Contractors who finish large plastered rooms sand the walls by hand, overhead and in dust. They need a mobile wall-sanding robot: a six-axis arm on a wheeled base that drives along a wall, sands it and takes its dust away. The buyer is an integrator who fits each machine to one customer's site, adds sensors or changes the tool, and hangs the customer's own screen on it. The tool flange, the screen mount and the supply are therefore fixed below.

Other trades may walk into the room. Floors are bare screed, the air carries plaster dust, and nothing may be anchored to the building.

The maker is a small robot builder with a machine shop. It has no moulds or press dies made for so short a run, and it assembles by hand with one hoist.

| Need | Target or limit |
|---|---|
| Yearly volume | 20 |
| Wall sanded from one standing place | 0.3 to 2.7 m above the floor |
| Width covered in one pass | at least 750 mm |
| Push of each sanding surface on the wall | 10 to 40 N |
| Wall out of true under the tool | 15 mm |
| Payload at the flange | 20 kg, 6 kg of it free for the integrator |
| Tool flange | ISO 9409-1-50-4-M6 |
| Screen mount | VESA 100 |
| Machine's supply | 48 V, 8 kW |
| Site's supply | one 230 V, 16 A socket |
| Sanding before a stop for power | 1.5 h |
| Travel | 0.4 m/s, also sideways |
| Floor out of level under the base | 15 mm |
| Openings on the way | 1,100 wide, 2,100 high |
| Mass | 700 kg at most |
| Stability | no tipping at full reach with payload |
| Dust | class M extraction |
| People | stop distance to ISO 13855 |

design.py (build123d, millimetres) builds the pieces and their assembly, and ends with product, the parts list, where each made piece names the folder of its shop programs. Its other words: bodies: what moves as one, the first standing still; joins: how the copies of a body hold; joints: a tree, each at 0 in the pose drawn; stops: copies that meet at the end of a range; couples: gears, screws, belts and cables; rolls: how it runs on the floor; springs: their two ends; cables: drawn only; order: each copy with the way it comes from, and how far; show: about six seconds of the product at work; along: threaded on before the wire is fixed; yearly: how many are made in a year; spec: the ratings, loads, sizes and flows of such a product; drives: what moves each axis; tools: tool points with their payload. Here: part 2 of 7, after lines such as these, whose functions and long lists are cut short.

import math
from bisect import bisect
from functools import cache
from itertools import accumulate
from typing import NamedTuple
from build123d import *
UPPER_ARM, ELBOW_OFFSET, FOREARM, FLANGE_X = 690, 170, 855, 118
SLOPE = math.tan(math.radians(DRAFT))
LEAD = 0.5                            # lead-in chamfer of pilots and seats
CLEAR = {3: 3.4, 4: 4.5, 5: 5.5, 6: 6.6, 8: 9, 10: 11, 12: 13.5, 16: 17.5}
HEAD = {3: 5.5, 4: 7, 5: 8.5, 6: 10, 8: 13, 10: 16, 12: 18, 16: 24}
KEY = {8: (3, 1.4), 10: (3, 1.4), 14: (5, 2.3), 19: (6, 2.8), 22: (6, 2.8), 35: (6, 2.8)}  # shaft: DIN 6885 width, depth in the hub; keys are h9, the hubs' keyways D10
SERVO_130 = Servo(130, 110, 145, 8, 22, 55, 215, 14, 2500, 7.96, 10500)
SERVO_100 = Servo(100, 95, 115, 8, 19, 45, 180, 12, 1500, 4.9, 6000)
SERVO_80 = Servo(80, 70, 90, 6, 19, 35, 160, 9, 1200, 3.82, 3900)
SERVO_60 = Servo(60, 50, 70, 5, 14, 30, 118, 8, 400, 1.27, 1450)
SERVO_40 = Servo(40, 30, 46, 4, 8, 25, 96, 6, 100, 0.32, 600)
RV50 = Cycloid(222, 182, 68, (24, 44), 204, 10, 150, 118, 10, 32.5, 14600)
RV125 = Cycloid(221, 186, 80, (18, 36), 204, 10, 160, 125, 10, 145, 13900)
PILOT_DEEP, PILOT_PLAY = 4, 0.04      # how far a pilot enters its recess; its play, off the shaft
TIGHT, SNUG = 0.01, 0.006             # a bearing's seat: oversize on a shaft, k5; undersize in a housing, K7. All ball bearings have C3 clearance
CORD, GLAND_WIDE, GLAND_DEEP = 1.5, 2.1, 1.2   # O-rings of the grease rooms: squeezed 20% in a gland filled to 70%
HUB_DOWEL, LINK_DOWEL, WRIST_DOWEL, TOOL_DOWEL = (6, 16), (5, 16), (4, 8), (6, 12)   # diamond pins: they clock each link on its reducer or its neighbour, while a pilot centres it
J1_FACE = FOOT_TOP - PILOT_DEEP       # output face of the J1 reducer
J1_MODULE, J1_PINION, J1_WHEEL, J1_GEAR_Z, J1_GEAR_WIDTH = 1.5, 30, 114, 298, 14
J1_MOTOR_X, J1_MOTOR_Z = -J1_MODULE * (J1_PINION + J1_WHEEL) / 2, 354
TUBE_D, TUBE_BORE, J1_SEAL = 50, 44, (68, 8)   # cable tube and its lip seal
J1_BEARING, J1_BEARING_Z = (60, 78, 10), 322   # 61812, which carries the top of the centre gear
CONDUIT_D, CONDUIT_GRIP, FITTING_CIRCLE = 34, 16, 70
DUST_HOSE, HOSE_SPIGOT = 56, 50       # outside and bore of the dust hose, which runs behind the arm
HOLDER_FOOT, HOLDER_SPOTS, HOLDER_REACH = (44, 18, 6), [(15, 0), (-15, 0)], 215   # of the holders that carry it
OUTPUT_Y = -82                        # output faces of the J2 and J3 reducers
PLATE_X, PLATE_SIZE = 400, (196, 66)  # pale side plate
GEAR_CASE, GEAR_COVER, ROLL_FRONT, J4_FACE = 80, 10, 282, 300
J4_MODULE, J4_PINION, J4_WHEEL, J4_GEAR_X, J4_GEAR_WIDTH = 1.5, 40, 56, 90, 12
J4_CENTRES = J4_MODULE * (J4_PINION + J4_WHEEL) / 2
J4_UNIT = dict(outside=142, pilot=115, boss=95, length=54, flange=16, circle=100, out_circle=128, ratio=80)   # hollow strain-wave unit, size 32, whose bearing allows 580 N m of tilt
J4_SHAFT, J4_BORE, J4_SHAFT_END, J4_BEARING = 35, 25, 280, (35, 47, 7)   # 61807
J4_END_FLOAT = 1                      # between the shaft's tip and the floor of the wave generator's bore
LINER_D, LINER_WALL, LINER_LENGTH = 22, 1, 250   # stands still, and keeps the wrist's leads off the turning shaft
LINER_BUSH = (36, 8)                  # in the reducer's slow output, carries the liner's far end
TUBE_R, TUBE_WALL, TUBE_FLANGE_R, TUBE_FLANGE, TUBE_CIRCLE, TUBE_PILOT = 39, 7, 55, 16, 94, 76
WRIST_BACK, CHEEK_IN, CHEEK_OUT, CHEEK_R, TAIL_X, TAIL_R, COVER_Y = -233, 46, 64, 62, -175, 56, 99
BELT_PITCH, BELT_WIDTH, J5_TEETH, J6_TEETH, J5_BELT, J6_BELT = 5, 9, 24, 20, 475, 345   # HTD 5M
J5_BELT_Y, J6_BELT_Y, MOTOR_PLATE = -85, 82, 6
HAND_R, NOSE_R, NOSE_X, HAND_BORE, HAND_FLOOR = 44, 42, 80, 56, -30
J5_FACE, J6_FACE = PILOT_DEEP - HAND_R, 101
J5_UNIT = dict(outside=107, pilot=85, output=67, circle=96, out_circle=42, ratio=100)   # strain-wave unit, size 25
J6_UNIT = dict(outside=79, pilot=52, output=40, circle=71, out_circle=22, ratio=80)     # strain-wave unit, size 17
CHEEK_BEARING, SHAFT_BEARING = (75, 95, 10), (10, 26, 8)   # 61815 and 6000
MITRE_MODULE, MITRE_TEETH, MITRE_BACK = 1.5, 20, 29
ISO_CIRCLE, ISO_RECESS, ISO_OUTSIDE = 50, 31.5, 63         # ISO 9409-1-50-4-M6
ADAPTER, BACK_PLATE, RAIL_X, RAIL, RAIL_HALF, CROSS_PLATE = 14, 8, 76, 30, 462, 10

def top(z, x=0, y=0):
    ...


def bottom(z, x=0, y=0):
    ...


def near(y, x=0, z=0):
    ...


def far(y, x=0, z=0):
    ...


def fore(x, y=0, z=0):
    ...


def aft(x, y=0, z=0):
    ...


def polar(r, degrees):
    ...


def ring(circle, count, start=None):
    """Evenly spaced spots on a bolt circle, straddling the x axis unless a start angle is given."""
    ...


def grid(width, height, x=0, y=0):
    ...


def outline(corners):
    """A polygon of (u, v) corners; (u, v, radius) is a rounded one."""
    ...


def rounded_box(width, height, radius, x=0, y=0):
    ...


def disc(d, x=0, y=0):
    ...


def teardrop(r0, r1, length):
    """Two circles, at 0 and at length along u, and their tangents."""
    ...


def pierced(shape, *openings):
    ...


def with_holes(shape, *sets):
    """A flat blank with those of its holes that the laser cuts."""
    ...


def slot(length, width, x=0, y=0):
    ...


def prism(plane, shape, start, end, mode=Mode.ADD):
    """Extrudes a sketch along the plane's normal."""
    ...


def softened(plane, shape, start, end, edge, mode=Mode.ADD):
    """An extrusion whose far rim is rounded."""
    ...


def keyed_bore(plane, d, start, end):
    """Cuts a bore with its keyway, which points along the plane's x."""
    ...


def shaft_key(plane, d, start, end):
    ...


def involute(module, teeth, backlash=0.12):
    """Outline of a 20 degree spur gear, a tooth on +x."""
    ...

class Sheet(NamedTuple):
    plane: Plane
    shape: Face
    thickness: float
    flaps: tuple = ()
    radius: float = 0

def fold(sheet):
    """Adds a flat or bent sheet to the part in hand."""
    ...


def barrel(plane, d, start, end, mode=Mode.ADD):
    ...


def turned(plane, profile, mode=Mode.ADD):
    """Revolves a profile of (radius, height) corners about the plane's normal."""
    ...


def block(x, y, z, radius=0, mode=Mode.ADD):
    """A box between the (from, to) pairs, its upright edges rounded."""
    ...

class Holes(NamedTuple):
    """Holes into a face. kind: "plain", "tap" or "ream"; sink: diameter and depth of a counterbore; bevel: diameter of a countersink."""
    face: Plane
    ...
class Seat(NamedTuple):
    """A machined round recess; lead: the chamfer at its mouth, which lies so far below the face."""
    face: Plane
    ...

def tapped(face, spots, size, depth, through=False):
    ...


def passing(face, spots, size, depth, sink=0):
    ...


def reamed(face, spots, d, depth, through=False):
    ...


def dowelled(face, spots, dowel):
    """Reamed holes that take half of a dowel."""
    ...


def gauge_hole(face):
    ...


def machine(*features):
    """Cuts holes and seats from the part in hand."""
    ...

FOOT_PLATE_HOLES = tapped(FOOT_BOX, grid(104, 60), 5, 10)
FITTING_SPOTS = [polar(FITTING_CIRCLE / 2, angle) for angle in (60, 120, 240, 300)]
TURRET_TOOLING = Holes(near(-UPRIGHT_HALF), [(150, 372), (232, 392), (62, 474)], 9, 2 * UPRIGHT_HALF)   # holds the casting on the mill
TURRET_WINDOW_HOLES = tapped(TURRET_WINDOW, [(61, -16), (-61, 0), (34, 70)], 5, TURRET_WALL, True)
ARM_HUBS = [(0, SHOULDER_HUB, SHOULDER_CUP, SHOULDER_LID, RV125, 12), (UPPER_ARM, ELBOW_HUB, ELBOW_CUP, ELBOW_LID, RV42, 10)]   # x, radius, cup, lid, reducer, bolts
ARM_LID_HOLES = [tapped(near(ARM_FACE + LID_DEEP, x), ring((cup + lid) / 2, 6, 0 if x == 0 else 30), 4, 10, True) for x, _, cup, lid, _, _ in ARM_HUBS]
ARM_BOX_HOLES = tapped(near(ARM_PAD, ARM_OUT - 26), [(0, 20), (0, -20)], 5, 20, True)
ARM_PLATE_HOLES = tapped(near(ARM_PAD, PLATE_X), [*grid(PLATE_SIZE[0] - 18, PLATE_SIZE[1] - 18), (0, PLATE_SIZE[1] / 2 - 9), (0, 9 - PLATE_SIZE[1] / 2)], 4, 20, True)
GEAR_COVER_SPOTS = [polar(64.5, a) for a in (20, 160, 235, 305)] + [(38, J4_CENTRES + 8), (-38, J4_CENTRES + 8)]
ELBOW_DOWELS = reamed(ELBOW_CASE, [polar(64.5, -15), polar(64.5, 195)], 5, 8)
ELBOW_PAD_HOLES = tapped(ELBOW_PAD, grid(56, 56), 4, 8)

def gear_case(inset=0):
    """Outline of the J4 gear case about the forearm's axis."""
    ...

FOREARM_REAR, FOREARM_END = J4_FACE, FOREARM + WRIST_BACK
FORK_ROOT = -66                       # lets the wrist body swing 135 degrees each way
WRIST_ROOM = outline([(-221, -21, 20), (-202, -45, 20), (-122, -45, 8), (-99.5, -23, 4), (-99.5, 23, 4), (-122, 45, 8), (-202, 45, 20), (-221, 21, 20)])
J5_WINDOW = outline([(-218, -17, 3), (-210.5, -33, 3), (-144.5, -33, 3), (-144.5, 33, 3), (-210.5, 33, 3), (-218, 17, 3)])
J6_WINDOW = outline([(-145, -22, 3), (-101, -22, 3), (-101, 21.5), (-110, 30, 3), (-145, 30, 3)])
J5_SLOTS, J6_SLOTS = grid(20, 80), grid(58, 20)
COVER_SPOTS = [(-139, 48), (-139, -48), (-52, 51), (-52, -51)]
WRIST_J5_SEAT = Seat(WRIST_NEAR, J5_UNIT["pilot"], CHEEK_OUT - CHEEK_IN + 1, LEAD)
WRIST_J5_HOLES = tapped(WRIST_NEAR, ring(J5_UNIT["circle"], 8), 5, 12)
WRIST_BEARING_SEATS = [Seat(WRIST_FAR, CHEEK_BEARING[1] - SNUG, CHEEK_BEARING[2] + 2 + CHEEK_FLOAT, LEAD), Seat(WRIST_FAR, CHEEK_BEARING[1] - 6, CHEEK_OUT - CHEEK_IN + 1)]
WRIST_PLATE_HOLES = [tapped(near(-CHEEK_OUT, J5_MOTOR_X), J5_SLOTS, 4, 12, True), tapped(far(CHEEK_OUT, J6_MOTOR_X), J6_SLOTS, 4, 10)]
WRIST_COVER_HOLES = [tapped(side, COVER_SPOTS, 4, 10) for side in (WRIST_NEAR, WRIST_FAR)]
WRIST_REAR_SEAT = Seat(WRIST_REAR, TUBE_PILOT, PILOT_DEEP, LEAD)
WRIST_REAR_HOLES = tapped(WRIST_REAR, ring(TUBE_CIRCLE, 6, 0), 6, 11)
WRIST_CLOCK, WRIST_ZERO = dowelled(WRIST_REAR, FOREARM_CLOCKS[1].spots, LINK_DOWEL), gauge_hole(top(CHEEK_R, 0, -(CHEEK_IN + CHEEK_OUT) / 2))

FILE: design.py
def wrist_outline(inset=0):
    return Pos(TAIL_X, 0) * teardrop(TAIL_R - inset, CHEEK_R - inset, -TAIL_X)


@cache
def wrist_outside():
    with BuildPart() as housing:
        prism(near(0), wrist_outline(), -CHEEK_OUT, CHEEK_OUT)
        barrel(fore(0), 2 * TUBE_FLANGE_R, WRIST_BACK, TAIL_X)
        drop = 70 * SLOPE * 0.7
        gap = prism(fore(0), outline([(CHEEK_IN, 0), (CHEEK_IN + drop, 70), (-CHEEK_IN - drop, 70), (-CHEEK_IN, 0), (-CHEEK_IN - drop, -70), (CHEEK_IN + drop, -70)]), -150, 80, Mode.PRIVATE)
        add(gap & prism(near(0), outline([(FORK_ROOT, 0, 12), (FORK_ROOT - 69, 69), (70, 69), (70, -69), (FORK_ROOT - 69, -69)]), -60, 60, Mode.PRIVATE), mode=Mode.SUBTRACT)
    return housing.part


@cache
def wrist_room():
    with BuildPart() as room:
        prism(far(0), WRIST_ROOM, 10 - CHEEK_OUT, CHEEK_OUT - 8)
        prism(near(0), J5_WINDOW, 0, CHEEK_OUT + 26)
        prism(near(0), J6_WINDOW, 0, -CHEEK_OUT - 26)
        barrel(fore(0), 52, WRIST_BACK - 28, -210)
    return room.part


def make_wrist_housing():
    with BuildPart() as housing:
        add(wrist_outside())
        add(wrist_room(), mode=Mode.SUBTRACT)
        machine(WRIST_J5_SEAT, WRIST_J5_HOLES, *WRIST_BEARING_SEATS, *WRIST_PLATE_HOLES, *WRIST_COVER_HOLES, WRIST_REAR_SEAT, WRIST_REAR_HOLES, WRIST_CLOCK, WRIST_ZERO)
    return housing.part


# ================================================================ Servos: stator, rotor, brake and encoder of one bought unit
def servo_holes(servo):
    return passing(bottom(-servo.flange), ring(servo.circle, 4), servo.screw, servo.flange)


def servo_shaft_hole(servo):
    return tapped(top(servo.reach), [(0, 0)], 6, 18)


def servo_section(servo):
    half, edge = servo.square / 2, servo.circle / 2 / math.sqrt(2) - HEAD[servo.screw] / 2 - 1
    corner = [(half, edge - 2), (edge, edge, HEAD[servo.screw] / 2), (edge - 2, half)]
    return outline([(c * u - s * v, s * u + c * v, *r) for c, s in ((1, 0), (0, 1), (-1, 0), (0, -1)) for u, v, *r in corner])


@cache
def make_stator(servo):
    with BuildPart() as stator:
        prism(top(0), rounded_box(servo.square, servo.square, servo.square / 20), -servo.flange, 0)
        prism(top(0), servo_section(servo), -0.58 * servo.length, -servo.flange)
        barrel(top(0), servo.pilot - PILOT_PLAY, 0, 5 if servo.square >= 100 else 3)
        barrel(top(0), servo.shaft + 0.1, 5, -servo.length, Mode.SUBTRACT)
        barrel(top(0), 0.5 * servo.square + 1, -0.15 * servo.length, -0.52 * servo.length, Mode.SUBTRACT)
        machine(servo_holes(servo))
    return stator.part


@cache
def make_rotor(servo):
    with BuildPart() as rotor:
        barrel(top(0), servo.shaft - 0.02, servo.reach, -0.93 * servo.length)
        barrel(top(0), 0.5 * servo.square, -0.15 * servo.length - 0.2, -0.52 * servo.length + 0.2)   # magnets
        barrel(top(0), 0.55 * servo.square, -0.62 * servo.length, -0.65 * servo.length)               # brake disc
        barrel(top(0), 0.45 * servo.square, -0.9 * servo.length, -0.93 * servo.length)                # code disc
        shaft_key(top(0), servo.shaft, 0.3 * servo.reach, servo.reach - 2)
        if servo in (SERVO_130, SERVO_80):
            machine(servo_shaft_hole(servo))
    return rotor.part


def plug_height(servo):
    return 22 if servo.square > 60 else 8


@cache
def make_brake(servo):
    with BuildPart() as brake:
        prism(top(0), servo_section(servo), -0.83 * servo.length, -0.58 * servo.length)
        block((0, servo.square / 2 + plug_height(servo)), (-0.17 * servo.square, 0.17 * servo.square), (-0.8 * servo.length, -0.63 * servo.length), 2)   # power and brake plug
        barrel(top(0), servo.shaft + 1, 0, -servo.length, Mode.SUBTRACT)
        barrel(top(0), 0.55 * servo.square + 2, -0.62 * servo.length + 0.4, -0.65 * servo.length - 0.4, Mode.SUBTRACT)
    return brake.part


@cache
def make_encoder(servo):
    with BuildPart() as encoder:
        softened(top(0), disc(0.74 * servo.square), -0.83 * servo.length, -servo.length, servo.square / 16)
        block((0, servo.square / 2 + plug_height(servo) / 3), (-0.12 * servo.square, 0.12 * servo.square), (-0.96 * servo.length, -0.86 * servo.length), 2)   # signal plug
        barrel(top(0), 0.5 * servo.square, -0.83 * servo.length, -0.95 * servo.length, Mode.SUBTRACT)
    return encoder.part


# ================================================================ Cycloidal reducers: case, carrier and input of one bought unit, output face on z = 0.
def case_holes(unit):
    return passing(top(-unit.flange[0]), ring(unit.circle, 8 if unit is RV50 else 12), unit.screw, unit.flange[1] - unit.flange[0])


def carrier_holes(unit):
    return tapped(top(0), ring(unit.out_circle, 12 if unit is RV125 else 10), unit.out_screw, 19)


def carrier_side(unit, play=0):
    """The carrier's outside: two main bearings, and the cycloidal discs between them."""
    r, discs = (unit.carrier - PILOT_PLAY) / 2 + play, unit.pilot / 2 - 7 + play
    return [(r, -24 + play), (discs, -24 + play), (discs, 18 - unit.length - play), (r, 18 - unit.length - play)]


@cache
def make_case(unit):
    r, front, back = (unit.pilot - PILOT_PLAY) / 2, -6, 4 - unit.length
    with BuildPart() as case:
        turned(top(0), [(carrier_side(unit, 0.05)[0][0], front), *carrier_side(unit, 0.05), (carrier_side(unit, 0.05)[0][0], back), (r - 1, back), (r, back + 1), (r, -unit.flange[1]),
                        (unit.outside / 2, -unit.flange[1]), (unit.outside / 2, -unit.flange[0]), (r, -unit.flange[0]), (r, front)])
        machine(case_holes(unit))
    return case.part


@cache
def make_carrier(unit):
    r = carrier_side(unit)[0][0]
    bore = [(33.05, -unit.length), (33.05, -40.1), (38.05, -40.1), (38.05, -29.9), (33.05, -29.9), (33.05, -26), (TUBE_D / 2 + 0.1, -26), (TUBE_D / 2 + 0.1, 0)] if unit is RV50 else [(13, -unit.length), (13, 0)]
    with BuildPart() as carrier:
        turned(top(0), [(r - LEAD, 0), (r, -LEAD), *carrier_side(unit), (r, -unit.length), *bore])
        if unit is not RV50:
            barrel(top(0), 37, -unit.length, 14 - unit.length, Mode.SUBTRACT)
        machine(carrier_holes(unit), dowelled(top(0), [(unit.out_circle / 2, 0)], HUB_DOWEL))
    return carrier.part


INPUT_TIP = 9                         # the input gear's end, behind the output face


@cache
def make_input_gear(servo, motor_y):
    """Sits on the motor's shaft, in the motor's coordinates."""
    tip = motor_y - OUTPUT_Y - INPUT_TIP
    with BuildPart() as gear:
        turned(top(0), [(3.3, 6), (servo.shaft / 2 + 7, 6), (servo.shaft / 2 + 7, servo.reach + 4), (12.5, servo.reach + 6), (12.5, tip), (3.3, tip)])
        keyed_bore(top(0), servo.shaft, 6, servo.reach)
    return gear.part


J1_WHEEL_CIRCLE, J1_WHEEL_BORE = 80, 65
J1_SLEEVE_HOLES = tapped(top(J1_GEAR_Z), ring(J1_WHEEL_CIRCLE, 6), 6, 12, True)


def make_j1_sleeve():
    """The hollow input of the J1 reducer, in the turret's coordinates."""
    with BuildPart() as sleeve:
        turned(top(0), [(27, J1_FACE + 26.2), (33, J1_FACE + 26.2), (33, J1_FACE + 30), (38, J1_FACE + 30), (38, J1_FACE + 40), (33, J1_FACE + 40), (33, J1_GEAR_Z - 12), (48, J1_GEAR_Z - 12), (48, J1_GEAR_Z), ((J1_WHEEL_BORE - PILOT_PLAY) / 2, J1_GEAR_Z),
                        ((J1_WHEEL_BORE - PILOT_PLAY) / 2, J1_BEARING_Z), ((J1_BEARING[0] + TIGHT) / 2, J1_BEARING_Z), ((J1_BEARING[0] + TIGHT) / 2, J1_BEARING_Z + J1_BEARING[2] - LEAD),
                        (J1_BEARING[0] / 2 - LEAD, J1_BEARING_Z + J1_BEARING[2]), (27, J1_BEARING_Z + J1_BEARING[2])])
        machine(J1_SLEEVE_HOLES)
    return sleeve.part


# ================================================================ Spur gears and shafts.
def gear_blank(module, teeth, bore, teeth_z, hub, hub_z):
    """Turned profile of a gear with a hub on one side."""
    tip, low, high = module * (teeth + 2) / 2, min(*teeth_z, *hub_z), max(*teeth_z, *hub_z)
    steps = sorted([(teeth_z, tip), *([(hub_z, hub / 2)] if hub else [])])
    return [(bore / 2, low + LEAD), (bore / 2 + LEAD, low), *((r, z) for span, r in steps for z in span), (bore / 2 + LEAD, high), (bore / 2, high - LEAD)]


J1_WHEEL_BLANK = gear_blank(J1_MODULE, J1_WHEEL, J1_WHEEL_BORE, (0, J1_GEAR_WIDTH), 0, (0, 0))
J1_WHEEL_HOLES = passing(top(J1_GEAR_WIDTH), ring(J1_WHEEL_CIRCLE, 6), 6, J1_GEAR_WIDTH)
J1_PINION_Z = (J1_MOTOR_Z - J1_GEAR_Z - J1_GEAR_WIDTH - 1, J1_MOTOR_Z - J1_GEAR_Z + 1)
J1_PINION_BLANK = gear_blank(J1_MODULE, J1_PINION, SERVO_100.shaft, J1_PINION_Z, 38, (8, J1_PINION_Z[0]))
J4_PINION_Z = (J4_GEAR_X - GEAR_CASE + GEAR_COVER, J4_GEAR_X - GEAR_CASE + GEAR_COVER + J4_GEAR_WIDTH)
J4_PINION_BLANK = gear_blank(J4_MODULE, J4_PINION, SERVO_60.shaft, J4_PINION_Z, 30, (GEAR_COVER + 1, J4_PINION_Z[0]))
J4_WHEEL_BLANK = gear_blank(J4_MODULE, J4_WHEEL, J4_SHAFT, (0, J4_GEAR_WIDTH), 54, (J4_GEAR_WIDTH, J4_GEAR_WIDTH + 10))


def set_screw_hole(outside, bore, z, size):
    """At right angles to the keyway."""
    return tapped(far(outside / 2, 0, z), [(0, 0)], size, (outside - bore) / 2 + 1, True)


J1_PINION_SET, J4_PINION_SET = set_screw_hole(38, SERVO_100.shaft, 22, 5), set_screw_hole(30, SERVO_60.shaft, GEAR_COVER + 5.5, 4)
J4_WHEEL_SET = set_screw_hole(54, J4_SHAFT, J4_GEAR_WIDTH + 5, 5)


def spur_gear(blank, module, teeth, span, holes, keyed=0):
    with BuildPart() as gear:
        turned(top(0), blank)
        prism(top(0), pierced(disc(module * (teeth + 6)), involute(module, teeth)), *span, Mode.SUBTRACT)
        if keyed:
            keyed_bore(top(0), keyed, blank[1][1], blank[-2][1])
        machine(holes)
    return gear.part


def make_j1_wheel():
    return spur_gear(J1_WHEEL_BLANK, J1_MODULE, J1_WHEEL, (0, J1_GEAR_WIDTH), J1_WHEEL_HOLES)


def make_j1_pinion():
    return spur_gear(J1_PINION_BLANK, J1_MODULE, J1_PINION, J1_PINION_Z, J1_PINION_SET, SERVO_100.shaft)


def make_j4_pinion():
    return spur_gear(J4_PINION_BLANK, J4_MODULE, J4_PINION, J4_PINION_Z, J4_PINION_SET, SERVO_60.shaft)


def make_j4_wheel():
    return spur_gear(J4_WHEEL_BLANK, J4_MODULE, J4_WHEEL, (0, J4_GEAR_WIDTH), J4_WHEEL_SET, J4_SHAFT)


def lathe_piece(profile, *features):
    with BuildPart() as piece:
        turned(top(0), profile)
        machine(*features)
    return piece.part


TUBE_LENGTH, TUBE_RING = 174, 59      # TUBE_RING: bore of the O-ring between the tube's flange and the J1 carrier
TUBE_PLAY = 0.2                       # the flange ends so far under the carrier, which bears on the foot alone; the O-ring holds the tube down
CABLE_TUBE = [(TUBE_BORE / 2, 1), (TUBE_BORE / 2 + 1, 0), (31.5, 0), (31.5, 3 - GLAND_DEEP), (TUBE_RING / 2, 3 - GLAND_DEEP), (TUBE_RING / 2, 3 - TUBE_PLAY), (TUBE_D / 2, 3 - TUBE_PLAY),
              (TUBE_D / 2, TUBE_LENGTH - 2), (TUBE_D / 2 - 1, TUBE_LENGTH), (TUBE_BORE / 2 + 1, TUBE_LENGTH), (TUBE_BORE / 2, TUBE_LENGTH - 1)]
J4_SHAFT_R, J4_SHAFT_START, J4_COLLAR = J4_SHAFT / 2 - 0.025, GEAR_CASE - J4_BEARING[2], 39
J4_SHAFT_PROFILE = [(J4_BORE / 2, J4_SHAFT_START + 1), (J4_BORE / 2 + 1, J4_SHAFT_START), (J4_SHAFT / 2 - LEAD, J4_SHAFT_START), ((J4_SHAFT + TIGHT) / 2, J4_SHAFT_START + LEAD), ((J4_SHAFT + TIGHT) / 2, GEAR_CASE),
                    (J4_COLLAR / 2, GEAR_CASE), (J4_COLLAR / 2, J4_GEAR_X), (J4_SHAFT_R, J4_GEAR_X), (J4_SHAFT_R, J4_SHAFT_END - LEAD), (J4_SHAFT_R - LEAD, J4_SHAFT_END), (J4_BORE / 2 + 1, J4_SHAFT_END), (J4_BORE / 2, J4_SHAFT_END - 1)]
J4_KEYS, KEY_LENGTH, KEY_SEAT = (J4_GEAR_X + 12, J4_SHAFT_END - 13), 18, 3.4


def make_cable_tube():
    return lathe_piece(CABLE_TUBE)


def make_j4_shaft():
    with BuildPart() as shaft:
        turned(top(0), J4_SHAFT_PROFILE)
        for z in J4_KEYS:
            prism(Plane((J4_SHAFT / 2, 0, z), (0, 0, 1), (1, 0, 0)), slot(KEY_LENGTH, KEY[J4_SHAFT][0]), -KEY_SEAT, 1, Mode.SUBTRACT)
    return shaft.part


@cache
def make_key():
    """DIN 6885 A 6 x 6 x 18."""
    with BuildPart() as key:
        prism(top(0), slot(KEY_LENGTH - 0.04, 5.98), 0, 6)
    return key.part


@cache
def make_bearing_ring(size, inner):
    bore, outside, width = size
    part = bore + 0.32 * (outside - bore)
    with BuildPart() as race:
        prism(top(0), pierced(disc(part), disc(bore)) if inner else pierced(disc(outside), disc(part + 0.1)), 0, width)
    return race.part


def make_lip_seal():
    """Its lip is drawn 0.3 into the tube, its rubber jacket 0.15 into the seat."""
    r, jacket = TUBE_D / 2, J1_SEAL[0] / 2 + 0.15
    return lathe_piece([(r - 0.3, 2), (r + 2, 0), (r + 3, 5), (jacket - 2, 5), (jacket - 2, 0), (jacket, 0), (jacket, J1_SEAL[1]), (r + 1, J1_SEAL[1]), (r + 0.2, 4)])


@cache
def make_o_ring(bore):
    with BuildPart() as o_ring:
        Torus((bore + CORD) / 2, CORD / 2)
    return o_ring.part


# ================================================================ Strain-wave units: circular spline, flexspline with the crossed-roller ring, wave generator. Output face on z = 0.
J4_CASE_HOLES = tapped(bottom(-J4_UNIT["length"]), ring(J4_UNIT["circle"], 8), 5, 10)
J4_OUTPUT_HOLES = passing(bottom(-J4_UNIT["flange"]), ring(J4_UNIT["out_circle"], 12), 5, J4_UNIT["flange"], 5.5)
J4_BOSS, J5_CLOCK, J6_CLOCK = PILOT_DEEP - 0.5, [(29, 0)], [(16.5, 0)]
J5_CASE_Y = -CHEEK_OUT - J5_FACE
J5_CASE_HOLES, J5_OUTPUT_HOLES = passing(bottom(J5_CASE_Y - 8), ring(J5_UNIT["circle"], 8), 5, 8), tapped(top(0), ring(J5_UNIT["out_circle"], 8), 6, 11)
J6_CASE_X = NOSE_X - J6_FACE
J6_CASE_HOLES, J6_OUTPUT_HOLES = passing(top(J6_CASE_X + 8), ring(J6_UNIT["circle"], 8), 4, 8), tapped(top(0), ring(J6_UNIT["out_circle"], 6), 5, 9)


def make_j4_spline():
    r, back, front = (J4_UNIT["pilot"] - PILOT_PLAY) / 2, -J4_UNIT["length"], -J4_UNIT["flange"] - 0.3
    return lathe_piece([(22.05, back), (r - LEAD, back), (r, back + LEAD), (r, front), (52, front), (52, -7), (42, -7), (42, -26), (40.05, -26), (40.05, -45.1), (22.05, -45.1)], J4_CASE_HOLES)


def make_j4_flexspline():
    """Its rim shows between the elbow and the forearm, and is painted with them."""
    r, boss, bore = J4_UNIT["outside"] / 2, (J4_UNIT["boss"] - PILOT_PLAY) / 2, LINER_BUSH[0] / 2
    return lathe_piece([(bore, J4_BOSS), (boss - LEAD, J4_BOSS), (boss, J4_BOSS - LEAD), (boss, 0), (r - LEAD, 0), (r, -LEAD), (r, -J4_UNIT["flange"]), (52.05, -J4_UNIT["flange"]), (52.05, -6.9), (40, -6.9), (40, -45), (39, -45),
                        (39, -6.9), (bore - 2, -6.9), (bore - 2, J4_BOSS - LINER_BUSH[1]), (bore, J4_BOSS - LINER_BUSH[1])], J4_OUTPUT_HOLES, dowelled(top(0), [(J4_UNIT["out_circle"] / 2, 0)], LINK_DOWEL))


def make_j4_wave_generator():
    back = -J4_UNIT["length"] - 2
    with BuildPart() as wave:
        turned(top(0), [(J4_BORE / 2, -7), (22, -7), (22, -32), (38.9, -32), (38.9, -45), (22, -45), (22, back), (J4_BORE / 2, back)])
        keyed_bore(top(0), J4_SHAFT, back, J4_SHAFT_END + J4_END_FLOAT - J4_FACE)
    return wave.part


def make_j5_spline():
    r, out = (J5_UNIT["pilot"] - PILOT_PLAY) / 2, J5_UNIT["outside"] / 2
    return lathe_piece([(33.55, -6), (r - LEAD, -6), (r, -6.5), (r, J5_CASE_Y), (out, J5_CASE_Y), (out, J5_CASE_Y - 8), (30, J5_CASE_Y - 8), (30, J5_CASE_Y - 12), (7.05, J5_CASE_Y - 12), (7.05, -31),
                        (32.05, -31), (32.05, -16.1), (38.05, -16.1), (38.05, -8.9), (33.55, -8.9)], J5_CASE_HOLES)


def make_j5_flexspline():
    r = (J5_UNIT["output"] - PILOT_PLAY) / 2
    return lathe_piece([(0, 0), (r - LEAD, 0), (r, -LEAD), (r, -9), (38, -9), (38, -16), (32, -16), (32, -30), (31, -30), (31, -17), (0, -17)], J5_OUTPUT_HOLES, dowelled(top(0), J5_CLOCK, WRIST_DOWEL))


def make_j5_wave_generator():
    with BuildPart() as wave:
        turned(top(0), [(0, -21), (30.9, -21), (30.9, -30.8), (6.99, -30.8), (6.99, -54), (0, -54)])
        shaft_key(top(0), 14, -52, -38)
    return wave.part


def make_j6_spline():
    r, out = (J6_UNIT["pilot"] - PILOT_PLAY) / 2, J6_UNIT["outside"] / 2
    return lathe_piece([(20.05, -4), (31, -4), (31, J6_CASE_X + 8), (out, J6_CASE_X + 8), (out, J6_CASE_X), (r, J6_CASE_X), (r, -34.5), (r - LEAD, -35), (10, -35), (10, -55), (5.05, -55), (5.05, -29),
                        (22.05, -29), (22.05, -13.1), (26.05, -13.1), (26.05, -6.9), (20.05, -6.9)], J6_CASE_HOLES)


def make_j6_flexspline():
    r = (J6_UNIT["output"] - PILOT_PLAY) / 2
    return lathe_piece([(0, 0), (r - LEAD, 0), (r, -LEAD), (r, -7), (26, -7), (26, -13), (22, -13), (22, -28), (21.2, -28), (21.2, -13), (0, -13)], J6_OUTPUT_HOLES, dowelled(top(0), J6_CLOCK, WRIST_DOWEL))


FLAT = 0.5                            # depth of the flats that the set screws bear on


def make_j6_wave_generator():
    """The mitre gear stands against the shoulder of its shaft, which sets the mesh and takes the thrust."""
    shoulder = MITRE_BACK - J6_FACE
    with BuildPart() as wave:
        turned(top(0), [(0, -20), (21.1, -20), (21.1, -28.8), (4.99, -28.8), (4.99, -55.5), (7, -55.5), (7, shoulder), (4.99, shoulder), (4.99, 12 - J6_FACE), (0, 12 - J6_FACE)])
        block((-5, 5), (5 - FLAT, 6), (shoulder - 9, shoulder - 3), mode=Mode.SUBTRACT)
    return wave.part


# ================================================================ Belts and mitre gears.
def pulley_d(teeth):
    """Over the teeth of an HTD 5M pulley."""
    return teeth * BELT_PITCH / math.pi - 1.14


def pulley_set(teeth, bore):
    return set_screw_hole(pulley_d(teeth), bore, 0, 4)


@cache
def make_pulley(teeth, bore):
    with BuildPart() as pulley:
        barrel(top(0), pulley_d(teeth), -5.5, 5.5)
        for u, v in ring(pulley_d(teeth) - 0.8, teeth):
            barrel(top(0, u, v), 3.2, -5.5, 5.5, Mode.SUBTRACT)
        for side in (1, -1):
            barrel(top(0), pulley_d(teeth) + 5, 5.5 * side, 7 * side)
        keyed_bore(top(0), bore, -7, 7)
        machine(pulley_set(teeth, bore))
    return pulley.part


def make_belt(teeth, centres):
    d = pulley_d(teeth)
    with BuildPart() as belt:
        prism(near(0), pierced(slot(centres + d + 3.6, d + 3.6, -centres / 2), slot(centres + d, d, -centres / 2)), -BELT_WIDTH / 2, BELT_WIDTH / 2)
    return belt.part


MITRE_SET = set_screw_hole(24, 10, MITRE_BACK - 6, 4)


@cache
def make_mitre_gear():
    """The cone's apex at the origin."""
    cone, face = MITRE_MODULE * MITRE_TEETH / math.sqrt(2), 6
    virtual, small = MITRE_TEETH * math.sqrt(2), 1 - face / cone
    roll = lambda r: math.tan(a := math.acos(min(cone * math.cos(math.radians(20)) / r, 1))) - a
    flank = [(r - cone, r * (math.pi / 2 / virtual - 0.1 / cone + roll(cone) - roll(r))) for r in (cone - 2.2, cone - 1.2, cone, cone + 0.8, cone + MITRE_MODULE)]
    tooth = [*flank, *((u, -v) for u, v in flank[::-1])]
    root = ((cone - 1.9) / math.sqrt(2), (cone + 1.9) / math.sqrt(2))
    with BuildPart() as gear:
        turned(top(0), [(5, root[1] * small), (root[0] * small, root[1] * small), root, (12, root[1] + root[0] - 12), (12, MITRE_BACK - 1), (6.5, MITRE_BACK - 1), (6.5, MITRE_BACK), (5, MITRE_BACK)])
        ends = [Plane(Vector(1, 0, 1).normalized() * cone * k, (1, 0, -1), (1, 0, 1)) * outline([(u * k, v * k) for u, v in tooth]) for k in (small + 0.002, 0.998)]
        one = loft(ends, ruled=True, mode=Mode.PRIVATE)
        add([Rot(0, 0, 360 * k / MITRE_TEETH) * one for k in range(MITRE_TEETH)])
        machine(MITRE_SET)
    return gear.part


# ================================================================ Wrist body, trunnion and flange
HAND_SIDE = outline([(-HAND_R, HAND_R, HAND_R - 0.5), (-HAND_R, -HAND_R, HAND_R - 0.5), (NOSE_X, -HAND_R), (NOSE_X, HAND_R)])
NOSE_START, TRUNNION_CIRCLE = 46, 66
HAND_POCKET, HAND_RECESS = Seat(far(HAND_R), HAND_BORE, HAND_R - HAND_FLOOR, LEAD), Seat(near(-HAND_R), J5_UNIT["output"], PILOT_DEEP, LEAD)
HAND_OUTPUT_HOLES = passing(near(J5_FACE), ring(J5_UNIT["out_circle"], 8), 6, HAND_FLOOR - J5_FACE)
HAND_TRUNNION_HOLES = tapped(far(HAND_R), ring(TRUNNION_CIRCLE, 6, 0), 4, 10)
HAND_NOSE_SEATS = [Seat(fore(NOSE_X), J6_UNIT["pilot"], 30, LEAD), Seat(fore(NOSE_X), 38, NOSE_X - 18)]
HAND_NOSE_HOLES = tapped(fore(NOSE_X), ring(J6_UNIT["circle"], 8), 4, 10)
HAND_CLOCK, HAND_ZEROS = dowelled(near(J5_FACE), J5_CLOCK, WRIST_DOWEL), (gauge_hole(top(HAND_R, 0, -35)), gauge_hole(bottom(-NOSE_R, NOSE_X - 12)))


def make_wrist_body():
    with BuildPart() as hand:
        prism(near(0), HAND_SIDE, -HAND_R, HAND_R)
        prism(fore(0), pierced(disc(4 * HAND_R), disc(2 * NOSE_R)), NOSE_START, NOSE_X, Mode.SUBTRACT)
        machine(HAND_POCKET, HAND_RECESS, HAND_OUTPUT_HOLES, HAND_TRUNNION_HOLES, *HAND_NOSE_SEATS, HAND_NOSE_HOLES, HAND_CLOCK, *HAND_ZEROS)
    return hand.part


TRUNNION_END, TRUNNION_COLLAR = CHEEK_OUT + 2, CHEEK_OUT - 2
SHAFT_SEATS = (MITRE_BACK + SHAFT_BEARING[2], TRUNNION_END - SHAFT_BEARING[2])
TRUNNION_SEAT = (SHAFT_BEARING[1] - SNUG) / 2
TRUNNION = [(TRUNNION_SEAT, MITRE_BACK + LEAD), (TRUNNION_SEAT + LEAD, MITRE_BACK), (18, MITRE_BACK), (18, HAND_R - 5), (HAND_BORE / 2 - LEAD, HAND_R - 5), ((HAND_BORE - PILOT_PLAY) / 2, HAND_R - 5 + LEAD), ((HAND_BORE - PILOT_PLAY) / 2, HAND_R),
            (CHEEK_BEARING[0] / 2 - LEAD, HAND_R), ((CHEEK_BEARING[0] + TIGHT) / 2, HAND_R + LEAD), ((CHEEK_BEARING[0] + TIGHT) / 2, TRUNNION_COLLAR), (39.9, TRUNNION_COLLAR), (39.9, TRUNNION_END), (TRUNNION_SEAT + LEAD, TRUNNION_END),
            (TRUNNION_SEAT, TRUNNION_END - LEAD), (TRUNNION_SEAT, SHAFT_SEATS[1]), (11, SHAFT_SEATS[1]), (11, SHAFT_SEATS[0]), (TRUNNION_SEAT, SHAFT_SEATS[0])]
TRUNNION_HOLES = passing(top(TRUNNION_END), ring(TRUNNION_CIRCLE, 6, 0), 4, TRUNNION_END - HAND_R)
CROSS_SHAFT_END, JOURNAL = J6_BELT_Y + 7, SHAFT_BEARING[0] / 2 + 0.002   # the journals are k5
CROSS_SHAFT = [(0, 12), (4.99 - LEAD, 12), (4.99, 12 + LEAD), (4.99, MITRE_BACK), (JOURNAL, MITRE_BACK + 1), (JOURNAL, SHAFT_SEATS[0]), (6.5, SHAFT_SEATS[0]), (6.5, SHAFT_SEATS[1]),
               (JOURNAL, SHAFT_SEATS[1]), (JOURNAL, J6_BELT_Y - 7 - LEAD), (JOURNAL - LEAD, J6_BELT_Y - 7), (3.99, J6_BELT_Y - 7),
               (3.99, CROSS_SHAFT_END - LEAD), (3.99 - LEAD, CROSS_SHAFT_END), (0, CROSS_SHAFT_END)]
CROSS_SHAFT_FLATS = [(MITRE_BACK - 6, 5 - FLAT), (J6_BELT_Y, 4 - FLAT)]   # where along it, how far from its axis


def make_trunnion():
    return lathe_piece(TRUNNION, TRUNNION_HOLES)

def make_cross_shaft():
    with BuildPart() as shaft:
        turned(top(0), CROSS_SHAFT)
        for z, y in CROSS_SHAFT_FLATS:
            block((-6, 6), (y, 6), (z - 3, z + 3), mode=Mode.SUBTRACT)
    return shaft.part


FLANGE_BACK = J6_FACE - FLANGE_X      # where it bears on the reducer's output
FLANGE_WEB, FLANGE_RIM = FLANGE_BACK + 6, FLANGE_BACK - 2   # the screws' heads leave 6 of the recess free
FLANGE = [(4, FLANGE_BACK), (J6_UNIT["output"] / 2, FLANGE_BACK), (J6_UNIT["output"] / 2, FLANGE_RIM), (ISO_OUTSIDE / 2 - LEAD, FLANGE_RIM), (ISO_OUTSIDE / 2, FLANGE_RIM + LEAD),
          (ISO_OUTSIDE / 2, -LEAD), (ISO_OUTSIDE / 2 - LEAD, 0), (ISO_RECESS / 2 + LEAD, 0), (ISO_RECESS / 2, -LEAD), (ISO_RECESS / 2, FLANGE_WEB), (4, FLANGE_WEB)]
FLANGE_SCREW_HOLES = passing(top(FLANGE_WEB), ring(J6_UNIT["out_circle"], 6), 5, FLANGE_WEB - FLANGE_BACK)   # six M5 of class 12.9 hold 75 N m by friction, beside the diamond pin
FLANGE_HOLES, FLANGE_DOWEL = tapped(top(0), ring(ISO_CIRCLE, 4), 6, -FLANGE_RIM, True), reamed(top(0), [(0, ISO_CIRCLE / 2)], 6, 7)
FLANGE_CLOCK, FLANGE_ZERO = reamed(bottom(FLANGE_BACK), J6_CLOCK, WRIST_DOWEL[0], WRIST_DOWEL[1] / 2), gauge_hole(near(-ISO_OUTSIDE / 2, 0, -8))


def make_tool_flange():
    """ISO 9409-1-50-4-M6; its face on z = 0."""
    return lathe_piece(FLANGE, FLANGE_SCREW_HOLES, FLANGE_HOLES, FLANGE_DOWEL, FLANGE_CLOCK, FLANGE_ZERO)


# ================================================================ Covers, plates and fittings of the arm
def sheet_piece(sheet, *features):
    with BuildPart() as piece:
        fold(sheet)
        machine(*features)
    return piece.part


def lid_holes(k):
    return passing(top(2), ARM_LID_HOLES[k].spots, 4, 2)


LIDS = [Sheet(top(0), with_holes(disc(hub[3] - 1), lid_holes(k)), 2) for k, hub in enumerate(ARM_HUBS)]
SIDE_PLATE_HOLES = passing(top(2), ARM_PLATE_HOLES.spots, 4, 2)
SIDE_PLATE = Sheet(top(0), with_holes(rounded_box(*PLATE_SIZE, 6), SIDE_PLATE_HOLES), 2)


def make_shoulder_lid():
    return sheet_piece(LIDS[0])


def make_elbow_lid():
    return sheet_piece(LIDS[1])


def make_side_plate():
    return sheet_piece(SIDE_PLATE)


def motor_plate(shape, slots, servo):
    """Slots let the motor slide to tension its belt."""
    return Sheet(top(0), pierced(shape, disc(servo.pilot - 4), *(slot(8.5, CLEAR[4], u, v) for u, v in slots)), MOTOR_PLATE)


J5_PLATE = motor_plate(outline([(u * a, v * b, 4) for u, v, flip in ((1, 1, 1), (-1, 1, -1), (-1, -1, 1), (1, -1, -1)) for a, b in ((36, 28), (19, 46.5))[::flip]]), J5_SLOTS, SERVO_60)
J6_PLATE = motor_plate(rounded_box(76, 46, 6), J6_SLOTS, SERVO_40)


def motor_plate_features(servo):
    return Seat(top(MOTOR_PLATE), servo.pilot, MOTOR_PLATE), tapped(top(MOTOR_PLATE), ring(servo.circle, 4), servo.screw, MOTOR_PLATE, True)


def make_j5_motor_plate():
    return sheet_piece(J5_PLATE, *motor_plate_features(SERVO_60))


def make_j6_motor_plate():
    return sheet_piece(J6_PLATE, *motor_plate_features(SERVO_40))


COVER_DEEP, COVER_WALL = COVER_Y - CHEEK_OUT, 3
BELT_COVER_HOLES = passing(top(COVER_DEEP), COVER_SPOTS, 4, COVER_DEEP, COVER_DEEP - 12)


@cache
def make_belt_cover():
    with BuildPart() as cover:
        softened(top(0), wrist_outline(), 0, COVER_DEEP, 13)
        softened(top(0), wrist_outline(COVER_WALL), -1, COVER_DEEP - COVER_WALL, 13 - COVER_WALL, Mode.SUBTRACT)
        for u, v in COVER_SPOTS:
            barrel(top(0, u, v), 12.5, 0, COVER_DEEP - 5)
        machine(BELT_COVER_HOLES)
    return cover.part


GEAR_COVER_FACE = top(GEAR_COVER)
GEAR_COVER_HOLES = passing(GEAR_COVER_FACE, GEAR_COVER_SPOTS, 5, GEAR_COVER)
GEAR_COVER_BORE, LINER_SPOTS, LINER_SEAT, LINER_HUB = 40, ring(56, 3, 90), 11, 14
GEAR_COVER_BLANK = Sheet(top(0), pierced(gear_case(), disc(GEAR_COVER_BORE - 3), disc(SERVO_60.pilot - 4, 0, J4_CENTRES)), GEAR_COVER)
GEAR_COVER_SEATS = [Seat(bottom(0), J4_BEARING[1] - SNUG, J4_BEARING[2], LEAD), Seat(bottom(0, 0, J4_CENTRES), SERVO_60.pilot, GEAR_COVER), Seat(bottom(0), GEAR_COVER_BORE, GEAR_COVER)]
GEAR_COVER_DOWELS = reamed(bottom(0), [(u, -v) for u, v in ELBOW_DOWELS.spots], 5, GEAR_COVER, True)
GEAR_COVER_MOTOR_HOLES = tapped(top(GEAR_COVER, 0, J4_CENTRES), ring(SERVO_60.circle, 4), 5, GEAR_COVER, True)
CAP_SPOTS, CAP_R, CAP_DEEP = [polar(46, a) for a in (30, 150, 270)], 38, 66
GEAR_COVER_CAP_HOLES = tapped(GEAR_COVER_FACE, CAP_SPOTS + LINER_SPOTS, 4, GEAR_COVER, True)
CAP_HOLES = passing(top(4), CAP_SPOTS, 4, 4)


def make_gear_cover():
    """It and its motor are set with liquid gasket, which holds the J4 gears' stiff grease."""
    return sheet_piece(GEAR_COVER_BLANK, *GEAR_COVER_SEATS, GEAR_COVER_HOLES, GEAR_COVER_DOWELS, GEAR_COVER_MOTOR_HOLES, GEAR_COVER_CAP_HOLES)


LINER_FIT, LINER_PILOT = (LINER_D - 0.1) / 2, (GEAR_COVER_BORE - PILOT_PLAY) / 2
LINER_FLANGE = [(LINER_FIT, LEAD - 2.5), (LINER_FIT + LEAD, -2.5), (LINER_PILOT - LEAD, -2.5), (LINER_PILOT, LEAD - 2.5), (LINER_PILOT, 0), (32.5, 0), (33, LEAD), (33, 5 - LEAD), (32.5, 5), (15, 5), (15, LINER_HUB - LEAD),
                (14.5, LINER_HUB), (12, LINER_HUB), (LINER_D / 2 - LINER_WALL, LINER_HUB - 2), (LINER_D / 2 - LINER_WALL, LINER_SEAT), (LINER_FIT, LINER_SEAT)]
LINER_HOLES = passing(top(5), LINER_SPOTS, 4, 5)


def make_liner_flange():
    """Its flared plastic mouth keeps the leads off the liner's edge."""
    return lathe_piece(LINER_FLANGE, LINER_HOLES)


LINER_BUSH_R = (LINER_D + 0.2) / 2, LINER_BUSH[0] / 2 + 0.04
LINER_BUSH_PROFILE = [(LINER_BUSH_R[0], 1), (LINER_BUSH_R[0] + 1, 0), (LINER_BUSH_R[1] - LEAD, 0), (LINER_BUSH_R[1], LEAD), (LINER_BUSH_R[1], LINER_BUSH[1]), (LINER_BUSH_R[0], LINER_BUSH[1])]


def make_liner_bush():
    return lathe_piece(LINER_BUSH_PROFILE)


def make_j4_liner():
    with BuildPart() as liner:
        prism(top(0), pierced(disc(LINER_D), disc(LINER_D - 2 * LINER_WALL)), 0, LINER_LENGTH)
    return liner.part


SIZE_10B, SIZE_16B, HEAVY_ACROSS = 83, 103, 32   # between the screws of a heavy-duty connector or cable entry: along it, by its size, and across it
WINDOW_COVER, ENTRY_DEEP, ENTRY_SPOTS, HEAVY_SPOTS = 4, 16, grid(21, 21), grid(SIZE_10B, HEAVY_ACROSS)
WINDOW_HOLES, WINDOW_TAPS = passing(top(WINDOW_COVER), TURRET_WINDOW_HOLES.spots, 5, WINDOW_COVER), tapped(top(WINDOW_COVER), HEAVY_SPOTS, 4, WINDOW_COVER, True)
WINDOW_SHEET = Sheet(top(0), pierced(with_holes(outline([(71, -32, 6), (-71, -32, 6), (-71, 32, 6), (-6, 82, 6), (42, 82, 6), (71, 32, 6)]), WINDOW_HOLES), rounded_box(65, 36, 2)), WINDOW_COVER)
ENTRY_HOLES, ENTRY_LEADS = passing(top(ENTRY_DEEP), HEAVY_SPOTS, 4, ENTRY_DEEP), (10, 11, 4, 4)


def make_window_cover():
    return sheet_piece(WINDOW_SHEET, WINDOW_TAPS)


def make_cable_entry():
    """A split frame whose four slit grommets grip the leads of the J1 and J2 motors."""
    with BuildPart() as entry:
        prism(top(0), pierced(rounded_box(98, 58, 5), *(disc(d + 0.5, *p) for d, p in zip(ENTRY_LEADS, ENTRY_SPOTS))), 0, ENTRY_DEEP)
        machine(ENTRY_HOLES)
    return entry.part


CAP_PORT, CAP_PORT_D = aft(0, 0, 38), 26


def make_cap_grommet():
    """Slit, with a soft core that closes round the four leads."""
    r = CAP_PORT_D / 2 + 0.2
    return lathe_piece([(8.5, CAP_R - 7), (r - 1, CAP_R - 7), (r, CAP_R - 6), (r, CAP_R), (r + 3, CAP_R), (r + 3, CAP_R + 3, 1), (8.5, CAP_R + 3)])


def make_elbow_cap():
    """Guards the wrist's leads where they bend into the hollow shaft."""
    with BuildPart() as cap:
        softened(top(0), disc(2 * CAP_R), 0, CAP_DEEP, 16)
        for angle in (30, 150, 270):
            prism(top(0), Rot(0, 0, angle) * teardrop(16, 6.5, 46), 0, 4)
        softened(top(0), disc(2 * CAP_R - 6), -1, CAP_DEEP - 3, 13, Mode.SUBTRACT)
        barrel(CAP_PORT, CAP_PORT_D, 0, 50, Mode.SUBTRACT)
        machine(CAP_HOLES)
    return cap.part


FITTING_HOLES = passing(top(5), FITTING_SPOTS, 5, 5)


COLLAR_D, BAND = CONDUIT_D + 10, 9
OUTLET_END, INLET_END, ARM_BOX_END, JUNCTION_END = 40, 52, 62, 56   # mouths of the four collars
JAWS, JAW_SLIT, JAW_BORE = 12, 1.5, CONDUIT_D + 0.4   # each collar is a collet
JAW_LEAF, JAW_HEAD = 1.2, 7           # thickness of a jaw's leaf, length of its head
JAW_RIB, JAW_RIB_Z, JAW_LEAD = 0.6, -2.8, 20   # depth of the rib in the conduit's groove, its place, angle of its lead-in


def conduit_socket(plane, start, end):
    """A collar with a rib round the roots of its jaws."""
    barrel(plane, COLLAR_D, start, end)
    barrel(plane, COLLAR_D + 4, end - CONDUIT_GRIP - 3, end - CONDUIT_GRIP + 1)


def conduit_jaws(plane, end):
    """Slits the collar into jaws that spring open as the conduit is pushed in; their rib drops into one of its grooves, and the clamp shuts them on it."""
    mouth, r, crest = plane.offset(end), JAW_BORE / 2, CONDUIT_D / 2 - JAW_RIB
    root, leaf, lip = 1 - CONDUIT_GRIP, COLLAR_D / 2 - JAW_LEAF, crest - JAW_RIB_Z * math.tan(math.radians(JAW_LEAD))
    turned(mouth, [(r + 2, root - 4), (r, root - 4), (r, JAW_RIB_Z + crest - r), (crest, JAW_RIB_Z), (lip, 0), (r + 2, 0)])
    turned(mouth, [(r, root - 0.5), (r + 0.5, root), (leaf, root, 1), (leaf, -JAW_HEAD, 1), (r, -JAW_HEAD)], Mode.SUBTRACT)
    for k in range(JAWS // 2):
        prism(mouth, Rot(0, 0, (k + 0.5) * 360 / JAWS) * rounded_box(COLLAR_D + 6, JAW_SLIT, 0), root, 0, Mode.SUBTRACT)


def worm_band(d, start):
    """Adds the band of a worm-drive clamp, with its housing and screw."""
    prism(top(0), pierced(disc(d + 1.6), disc(d)), start, start + BAND)
    barrel(far(0, d / 2 + 4.4, start + BAND / 2), 8, -8, 8)
    prism(far(0, d / 2 + 4.4, start + BAND / 2), outline(ring(7.5, 6)), 8, 13)


@cache
def make_conduit_clamp():
    with BuildPart() as clamp:
        worm_band(COLLAR_D, -BAND - 1)
    return clamp.part


def make_turret_outlet():
    with BuildPart() as outlet:
        softened(top(0), disc(86), 0, 5, 2)
        turned(top(0), [(0, 5), (29, 5), (CONDUIT_D / 2 + 5, 20), (0, 20)])
        conduit_socket(top(0), 5, OUTLET_END)
        turned(top(0), [(0, 0), (25, 0), (CONDUIT_D / 2 + 1, 18), (CONDUIT_D / 2 + 1, OUTLET_END), (0, OUTLET_END)], Mode.SUBTRACT)
        conduit_jaws(top(0), OUTLET_END)
        machine(FITTING_HOLES)
    return outlet.part


INLET_Z = 34                          # height of the conduit above the arm's pads


def make_arm_inlet():
    with BuildPart() as inlet:
        softened(top(0), disc(86), 0, 5, 2)
        softened(top(0), disc(58), 5, INLET_Z + 25, 20)
        conduit_socket(aft(0, 0, INLET_Z), 0, INLET_END)
        softened(top(0), disc(50), -1, INLET_Z + 21, 16, Mode.SUBTRACT)
        barrel(aft(0, 0, INLET_Z), CONDUIT_D + 2, 0, INLET_END, Mode.SUBTRACT)
        conduit_jaws(aft(0, 0, INLET_Z), INLET_END)
        machine(FITTING_HOLES)
    return inlet.part


ARM_BOX_SIZE, ARM_BOX_TURN = (92, 84, 56), -25
ARM_BOX_SCREWS = passing(top(5), [(u - 26, v) for u, v in ARM_BOX_HOLES.spots], 5, 5)
ARM_BOX_SOCKET = Plane((44, -8, 30), (0, 0, 1), (*polar(1, ARM_BOX_TURN), 0))


def make_arm_box():
    """The grey box in which the harness leaves the upper arm; it clears the elbow's hub."""
    length, width, high = ARM_BOX_SIZE
    with BuildPart() as box:
        prism(top(0), rounded_box(62, 58, 8, -3), 0, 5)
        softened(top(0), rounded_box(length, width, 9, length / 2 - 19), 3, high, 5)
        for x in (16, 40):
            block((x, x + 5), (-34, 34), (high - 1, high + 2), 2)
        conduit_socket(ARM_BOX_SOCKET, 10, ARM_BOX_END)
        prism(top(0), rounded_box(length - 6, width - 6, 6, length / 2 - 19), 6, high - 3, Mode.SUBTRACT)
        barrel(top(0, 2), 34, 0, 7, Mode.SUBTRACT)
        barrel(ARM_BOX_SOCKET, CONDUIT_D + 2, 0, ARM_BOX_END, Mode.SUBTRACT)
        conduit_jaws(ARM_BOX_SOCKET, ARM_BOX_END)
        machine(ARM_BOX_SCREWS)
    return box.part


class Circular(NamedTuple):
    """A round connector whose socket has a square flange."""
    thread: float
    flange: float
    screws: float
    length: float       # from the wall to the back of its plug
    height: float       # above the junction box's pad


JUNCTION_HIGH, JUNCTION_IN = 70, 32
JUNCTION_BACK, JUNCTION_LOW, JUNCTION_WALL = 84, -30, 6   # its far end reaches down beside the barrel, and carries two connectors
HARNESS, ENCODERS = Circular(45, 51, 40, 52, 38), Circular(27, 32, 25, 46, -10)   # motors and brakes of J3 to J6; their encoders
SHELL_BACK, SHELL_FLANGE, RING_START, SHELL_FACE, SMALL_INSERT = -12, 3, 8, 19, (4, 4)
WRIST_THREAD, WRIST_COUPLING = 36, (FOREARM_END - 120, FOREARM_END - 80, FOREARM_END - 40)   # back of the socket, its face, back of the plug
WRIST_DRAW = 180                      # the pair comes so far along the bore, to be coupled outside it
JUNCTION_HOLES = passing(top(JUNCTION_HIGH), ELBOW_PAD_HOLES.spots, 4, JUNCTION_HIGH, JUNCTION_HIGH - 6)


def shell_holes(shell):
    return passing(top(SHELL_FLANGE), grid(shell.screws, shell.screws), 3, SHELL_FLANGE)


def make_junction_box():
    inner, floor = JUNCTION_BACK - JUNCTION_WALL, JUNCTION_LOW + 4
    with BuildPart() as box:
        softened(top(0), rounded_box(76, 72, 9), 0, JUNCTION_HIGH, 8)
        conduit_socket(near(0, 0, JUNCTION_IN), 30, JUNCTION_END)
        prism(fore(0), outline([(24, 0), (40, 0), (58, JUNCTION_LOW, 3), (JUNCTION_BACK, JUNCTION_LOW, 3), (JUNCTION_BACK, JUNCTION_HIGH - 2, 3), (24, JUNCTION_HIGH - 2)]), -34, 34)
        softened(top(0), outline([(u * a, v * b, 2) for u, v, flip in ((1, 1, 1), (-1, 1, -1), (-1, -1, 1), (1, -1, -1)) for a, b in ((35, 21), (21, 21), (21, 33))[::flip]]), -1, JUNCTION_HIGH - 4, 1, Mode.SUBTRACT)
        block((-19, 19), (30, 44), (4, JUNCTION_HIGH - 6), mode=Mode.SUBTRACT)
        prism(fore(0), outline([(42, 4), (60, floor), (inner, floor), (inner, JUNCTION_HIGH - 6), (42, JUNCTION_HIGH - 6)]), -30, 30, Mode.SUBTRACT)
        barrel(near(0, 0, JUNCTION_IN), CONDUIT_D + 2, 0, JUNCTION_END, Mode.SUBTRACT)
        conduit_jaws(near(0, 0, JUNCTION_IN), JUNCTION_END)
        for shell in (HARNESS, ENCODERS):
            wall = far(JUNCTION_BACK, 0, shell.height)
            machine(Holes(wall, [(0, 0)], shell.thread - 3, JUNCTION_WALL), Holes(wall, shell_holes(shell).spots, SMALL_INSERT[0], JUNCTION_WALL))
        machine(JUNCTION_HOLES)
    return box.part


def make_round_socket(shell):
    """The wall's face on z = 0."""
    with BuildPart() as socket:
        barrel(top(0), shell.thread - 4, SHELL_BACK, 0)
        prism(top(0), rounded_box(shell.flange, shell.flange, 3), 0, SHELL_FLANGE)
        barrel(top(0), shell.thread, SHELL_FLANGE, SHELL_FACE)
        machine(shell_holes(shell))
    return socket.part


def round_plug(thread, face, end):
    """Its coupling ring reaches back over the socket's face."""
    r, start = thread / 2, face - SHELL_FACE + RING_START
    return lathe_piece([(0, face), (r, face), (r, start), (r + 2.5, start), (r + 2.5, face + 8), (r - 2, face + 10), (r - 2, end), (0, end)])


def make_round_plug(shell):
    return round_plug(shell.thread, SHELL_FACE, shell.length)


def make_wrist_socket():
    """Its rubber collar slides in the forearm's bore, and keeps the pair from rattling."""
    (back, face, _), r = WRIST_COUPLING, TUBE_R - TUBE_WALL + 0.5
    return lathe_piece([(0, back), (r - 2, back), (r, back + 2), (r, back + 10), (r - 2, back + 12), (WRIST_THREAD / 2, back + 12), (WRIST_THREAD / 2, face), (0, face)])


def make_wrist_plug():
    return round_plug(WRIST_THREAD, *WRIST_COUPLING[1:])


@cache
def make_blanking_plug():
    r = TURRET_TOOLING.d / 2 + 0.15
    return lathe_piece([(0, -7), (r - 0.6, -7), (r, -6), (r, 0), (6.5, 0), (6.5, 1.5, 1), (0, 1.5)])


HOLDER_HOLES, FOREARM_REACH = passing(top(HOLDER_FOOT[2]), HOLDER_SPOTS, 5, HOLDER_FOOT[2] + 2), 62


def hose_holder(reach, tube=0):
    """A foot, a stem and a ring through which the dust hose runs along x."""
    length, width, thick = HOLDER_FOOT
    with BuildPart() as holder:
        prism(top(0), rounded_box(length, width, 4), -2 if tube else 0, thick)
        prism(top(0), rounded_box(18, width, 4), thick, reach)
        barrel(fore(0, 0, reach), DUST_HOSE + 12, -9, 9)
        r = DUST_HOSE / 2
        turned(fore(0, 0, reach), [(0, -9), (r + 2, -9), (r, -5), (r, 5), (r + 2, 9), (0, 9)], Mode.SUBTRACT)
        if tube:
            barrel(fore(0, 0, -tube), 2 * tube, -length, length, Mode.SUBTRACT)
        machine(HOLDER_HOLES)
    return holder.part


@cache
def make_hose_holder():
    return hose_holder(HOLDER_REACH)


def make_forearm_holder():
    return hose_holder(FOREARM_REACH, TUBE_R)


SOCKET_X, SOCKET_SIZES, CONNECTOR_THICK, PLUG_END = (-23, 23), (SIZE_16B, SIZE_10B), 5, 84   # power and signal differ in size, so that they can't be crossed
CONNECTOR_PLATE_HOLES = passing(top(CONNECTOR_THICK), FOOT_PLATE_HOLES.spots, 5, CONNECTOR_THICK)
CONNECTOR_PLATE = Sheet(top(0), pierced(with_holes(rounded_box(116, 118, 8), CONNECTOR_PLATE_HOLES), *(rounded_box(35, size - 23, 3, x) for x, size in zip(SOCKET_X, SOCKET_SIZES))), CONNECTOR_THICK)
SOCKET_HOLES = {size: passing(top(4), grid(HEAVY_ACROSS, size), 4, 4) for size in SOCKET_SIZES}
CONNECTOR_PLATE_TAPS = tapped(top(CONNECTOR_THICK), [(x + u, v) for x, size in zip(SOCKET_X, SOCKET_SIZES) for u, v in SOCKET_HOLES[size].spots], 4, CONNECTOR_THICK, True)


def make_connector_plate():
    return sheet_piece(CONNECTOR_PLATE, CONNECTOR_PLATE_TAPS)


def make_socket(size):
    """The bulkhead housing of a heavy-duty connector. Its single lever, drawn shut, wraps the short ends and swings out on the +x side, away from its neighbour."""
    end = size / 2 - 5
    with BuildPart() as socket:
        prism(top(0), rounded_box(43, size + 10, 3), 0, 4)
        prism(top(0), rounded_box(43, size - 10, 5), 4, 20)
        prism(top(0), rounded_box(27, size - 26, 3), -14, 32)   # insert
        for side in (1, -1):
            barrel(far(0, 0, 13), 6, side * (end - 0.5), side * (end + 0.5))
            prism(far(0), outline([(-5, -8, 2), (5, -8, 2), (26, -26), (26, -34), (-5, -34, 2)]), side * (end + 0.2), side * (end + 1.3))
        block((23, 26), (-end - 1.3, end + 1.3), (26, 34))
        machine(SOCKET_HOLES[size])
    return socket.part


def make_plug(size, entry):
    with BuildPart() as plug:
        softened(top(0), rounded_box(43, size - 10, 7), 20, 70, 5)
        barrel(top(0), entry, 64, PLUG_END)
        prism(top(0), rounded_box(27, size - 26, 3), 20, 32, Mode.SUBTRACT)
    return plug.part


# ================================================================ Tool frame
ADAPTER_PROFILE = [(10, -5), (ISO_RECESS / 2 - LEAD, -5), ((ISO_RECESS - PILOT_PLAY) / 2, -5 + LEAD), ((ISO_RECESS - PILOT_PLAY) / 2, 0), (47, 0), (47.5, LEAD), (47.5, ADAPTER - LEAD), (47, ADAPTER),
                   (14.9, ADAPTER), (14.9, ADAPTER + 4 - LEAD), (14.9 - LEAD, ADAPTER + 4), (10, ADAPTER + 4)]
ADAPTER_SPOTS = grid(44, 64)
ADAPTER_FLANGE_HOLES, ADAPTER_HOLES = passing(top(ADAPTER), ring(ISO_CIRCLE, 4), 6, ADAPTER, 7), tapped(top(ADAPTER), ADAPTER_SPOTS, 6, ADAPTER, True)
ADAPTER_DOWEL = reamed(top(ADAPTER), FLANGE_DOWEL.spots, 6, ADAPTER, True)
ADAPTER_CLOCK = dowelled(top(ADAPTER), [(36, 0)], LINK_DOWEL)
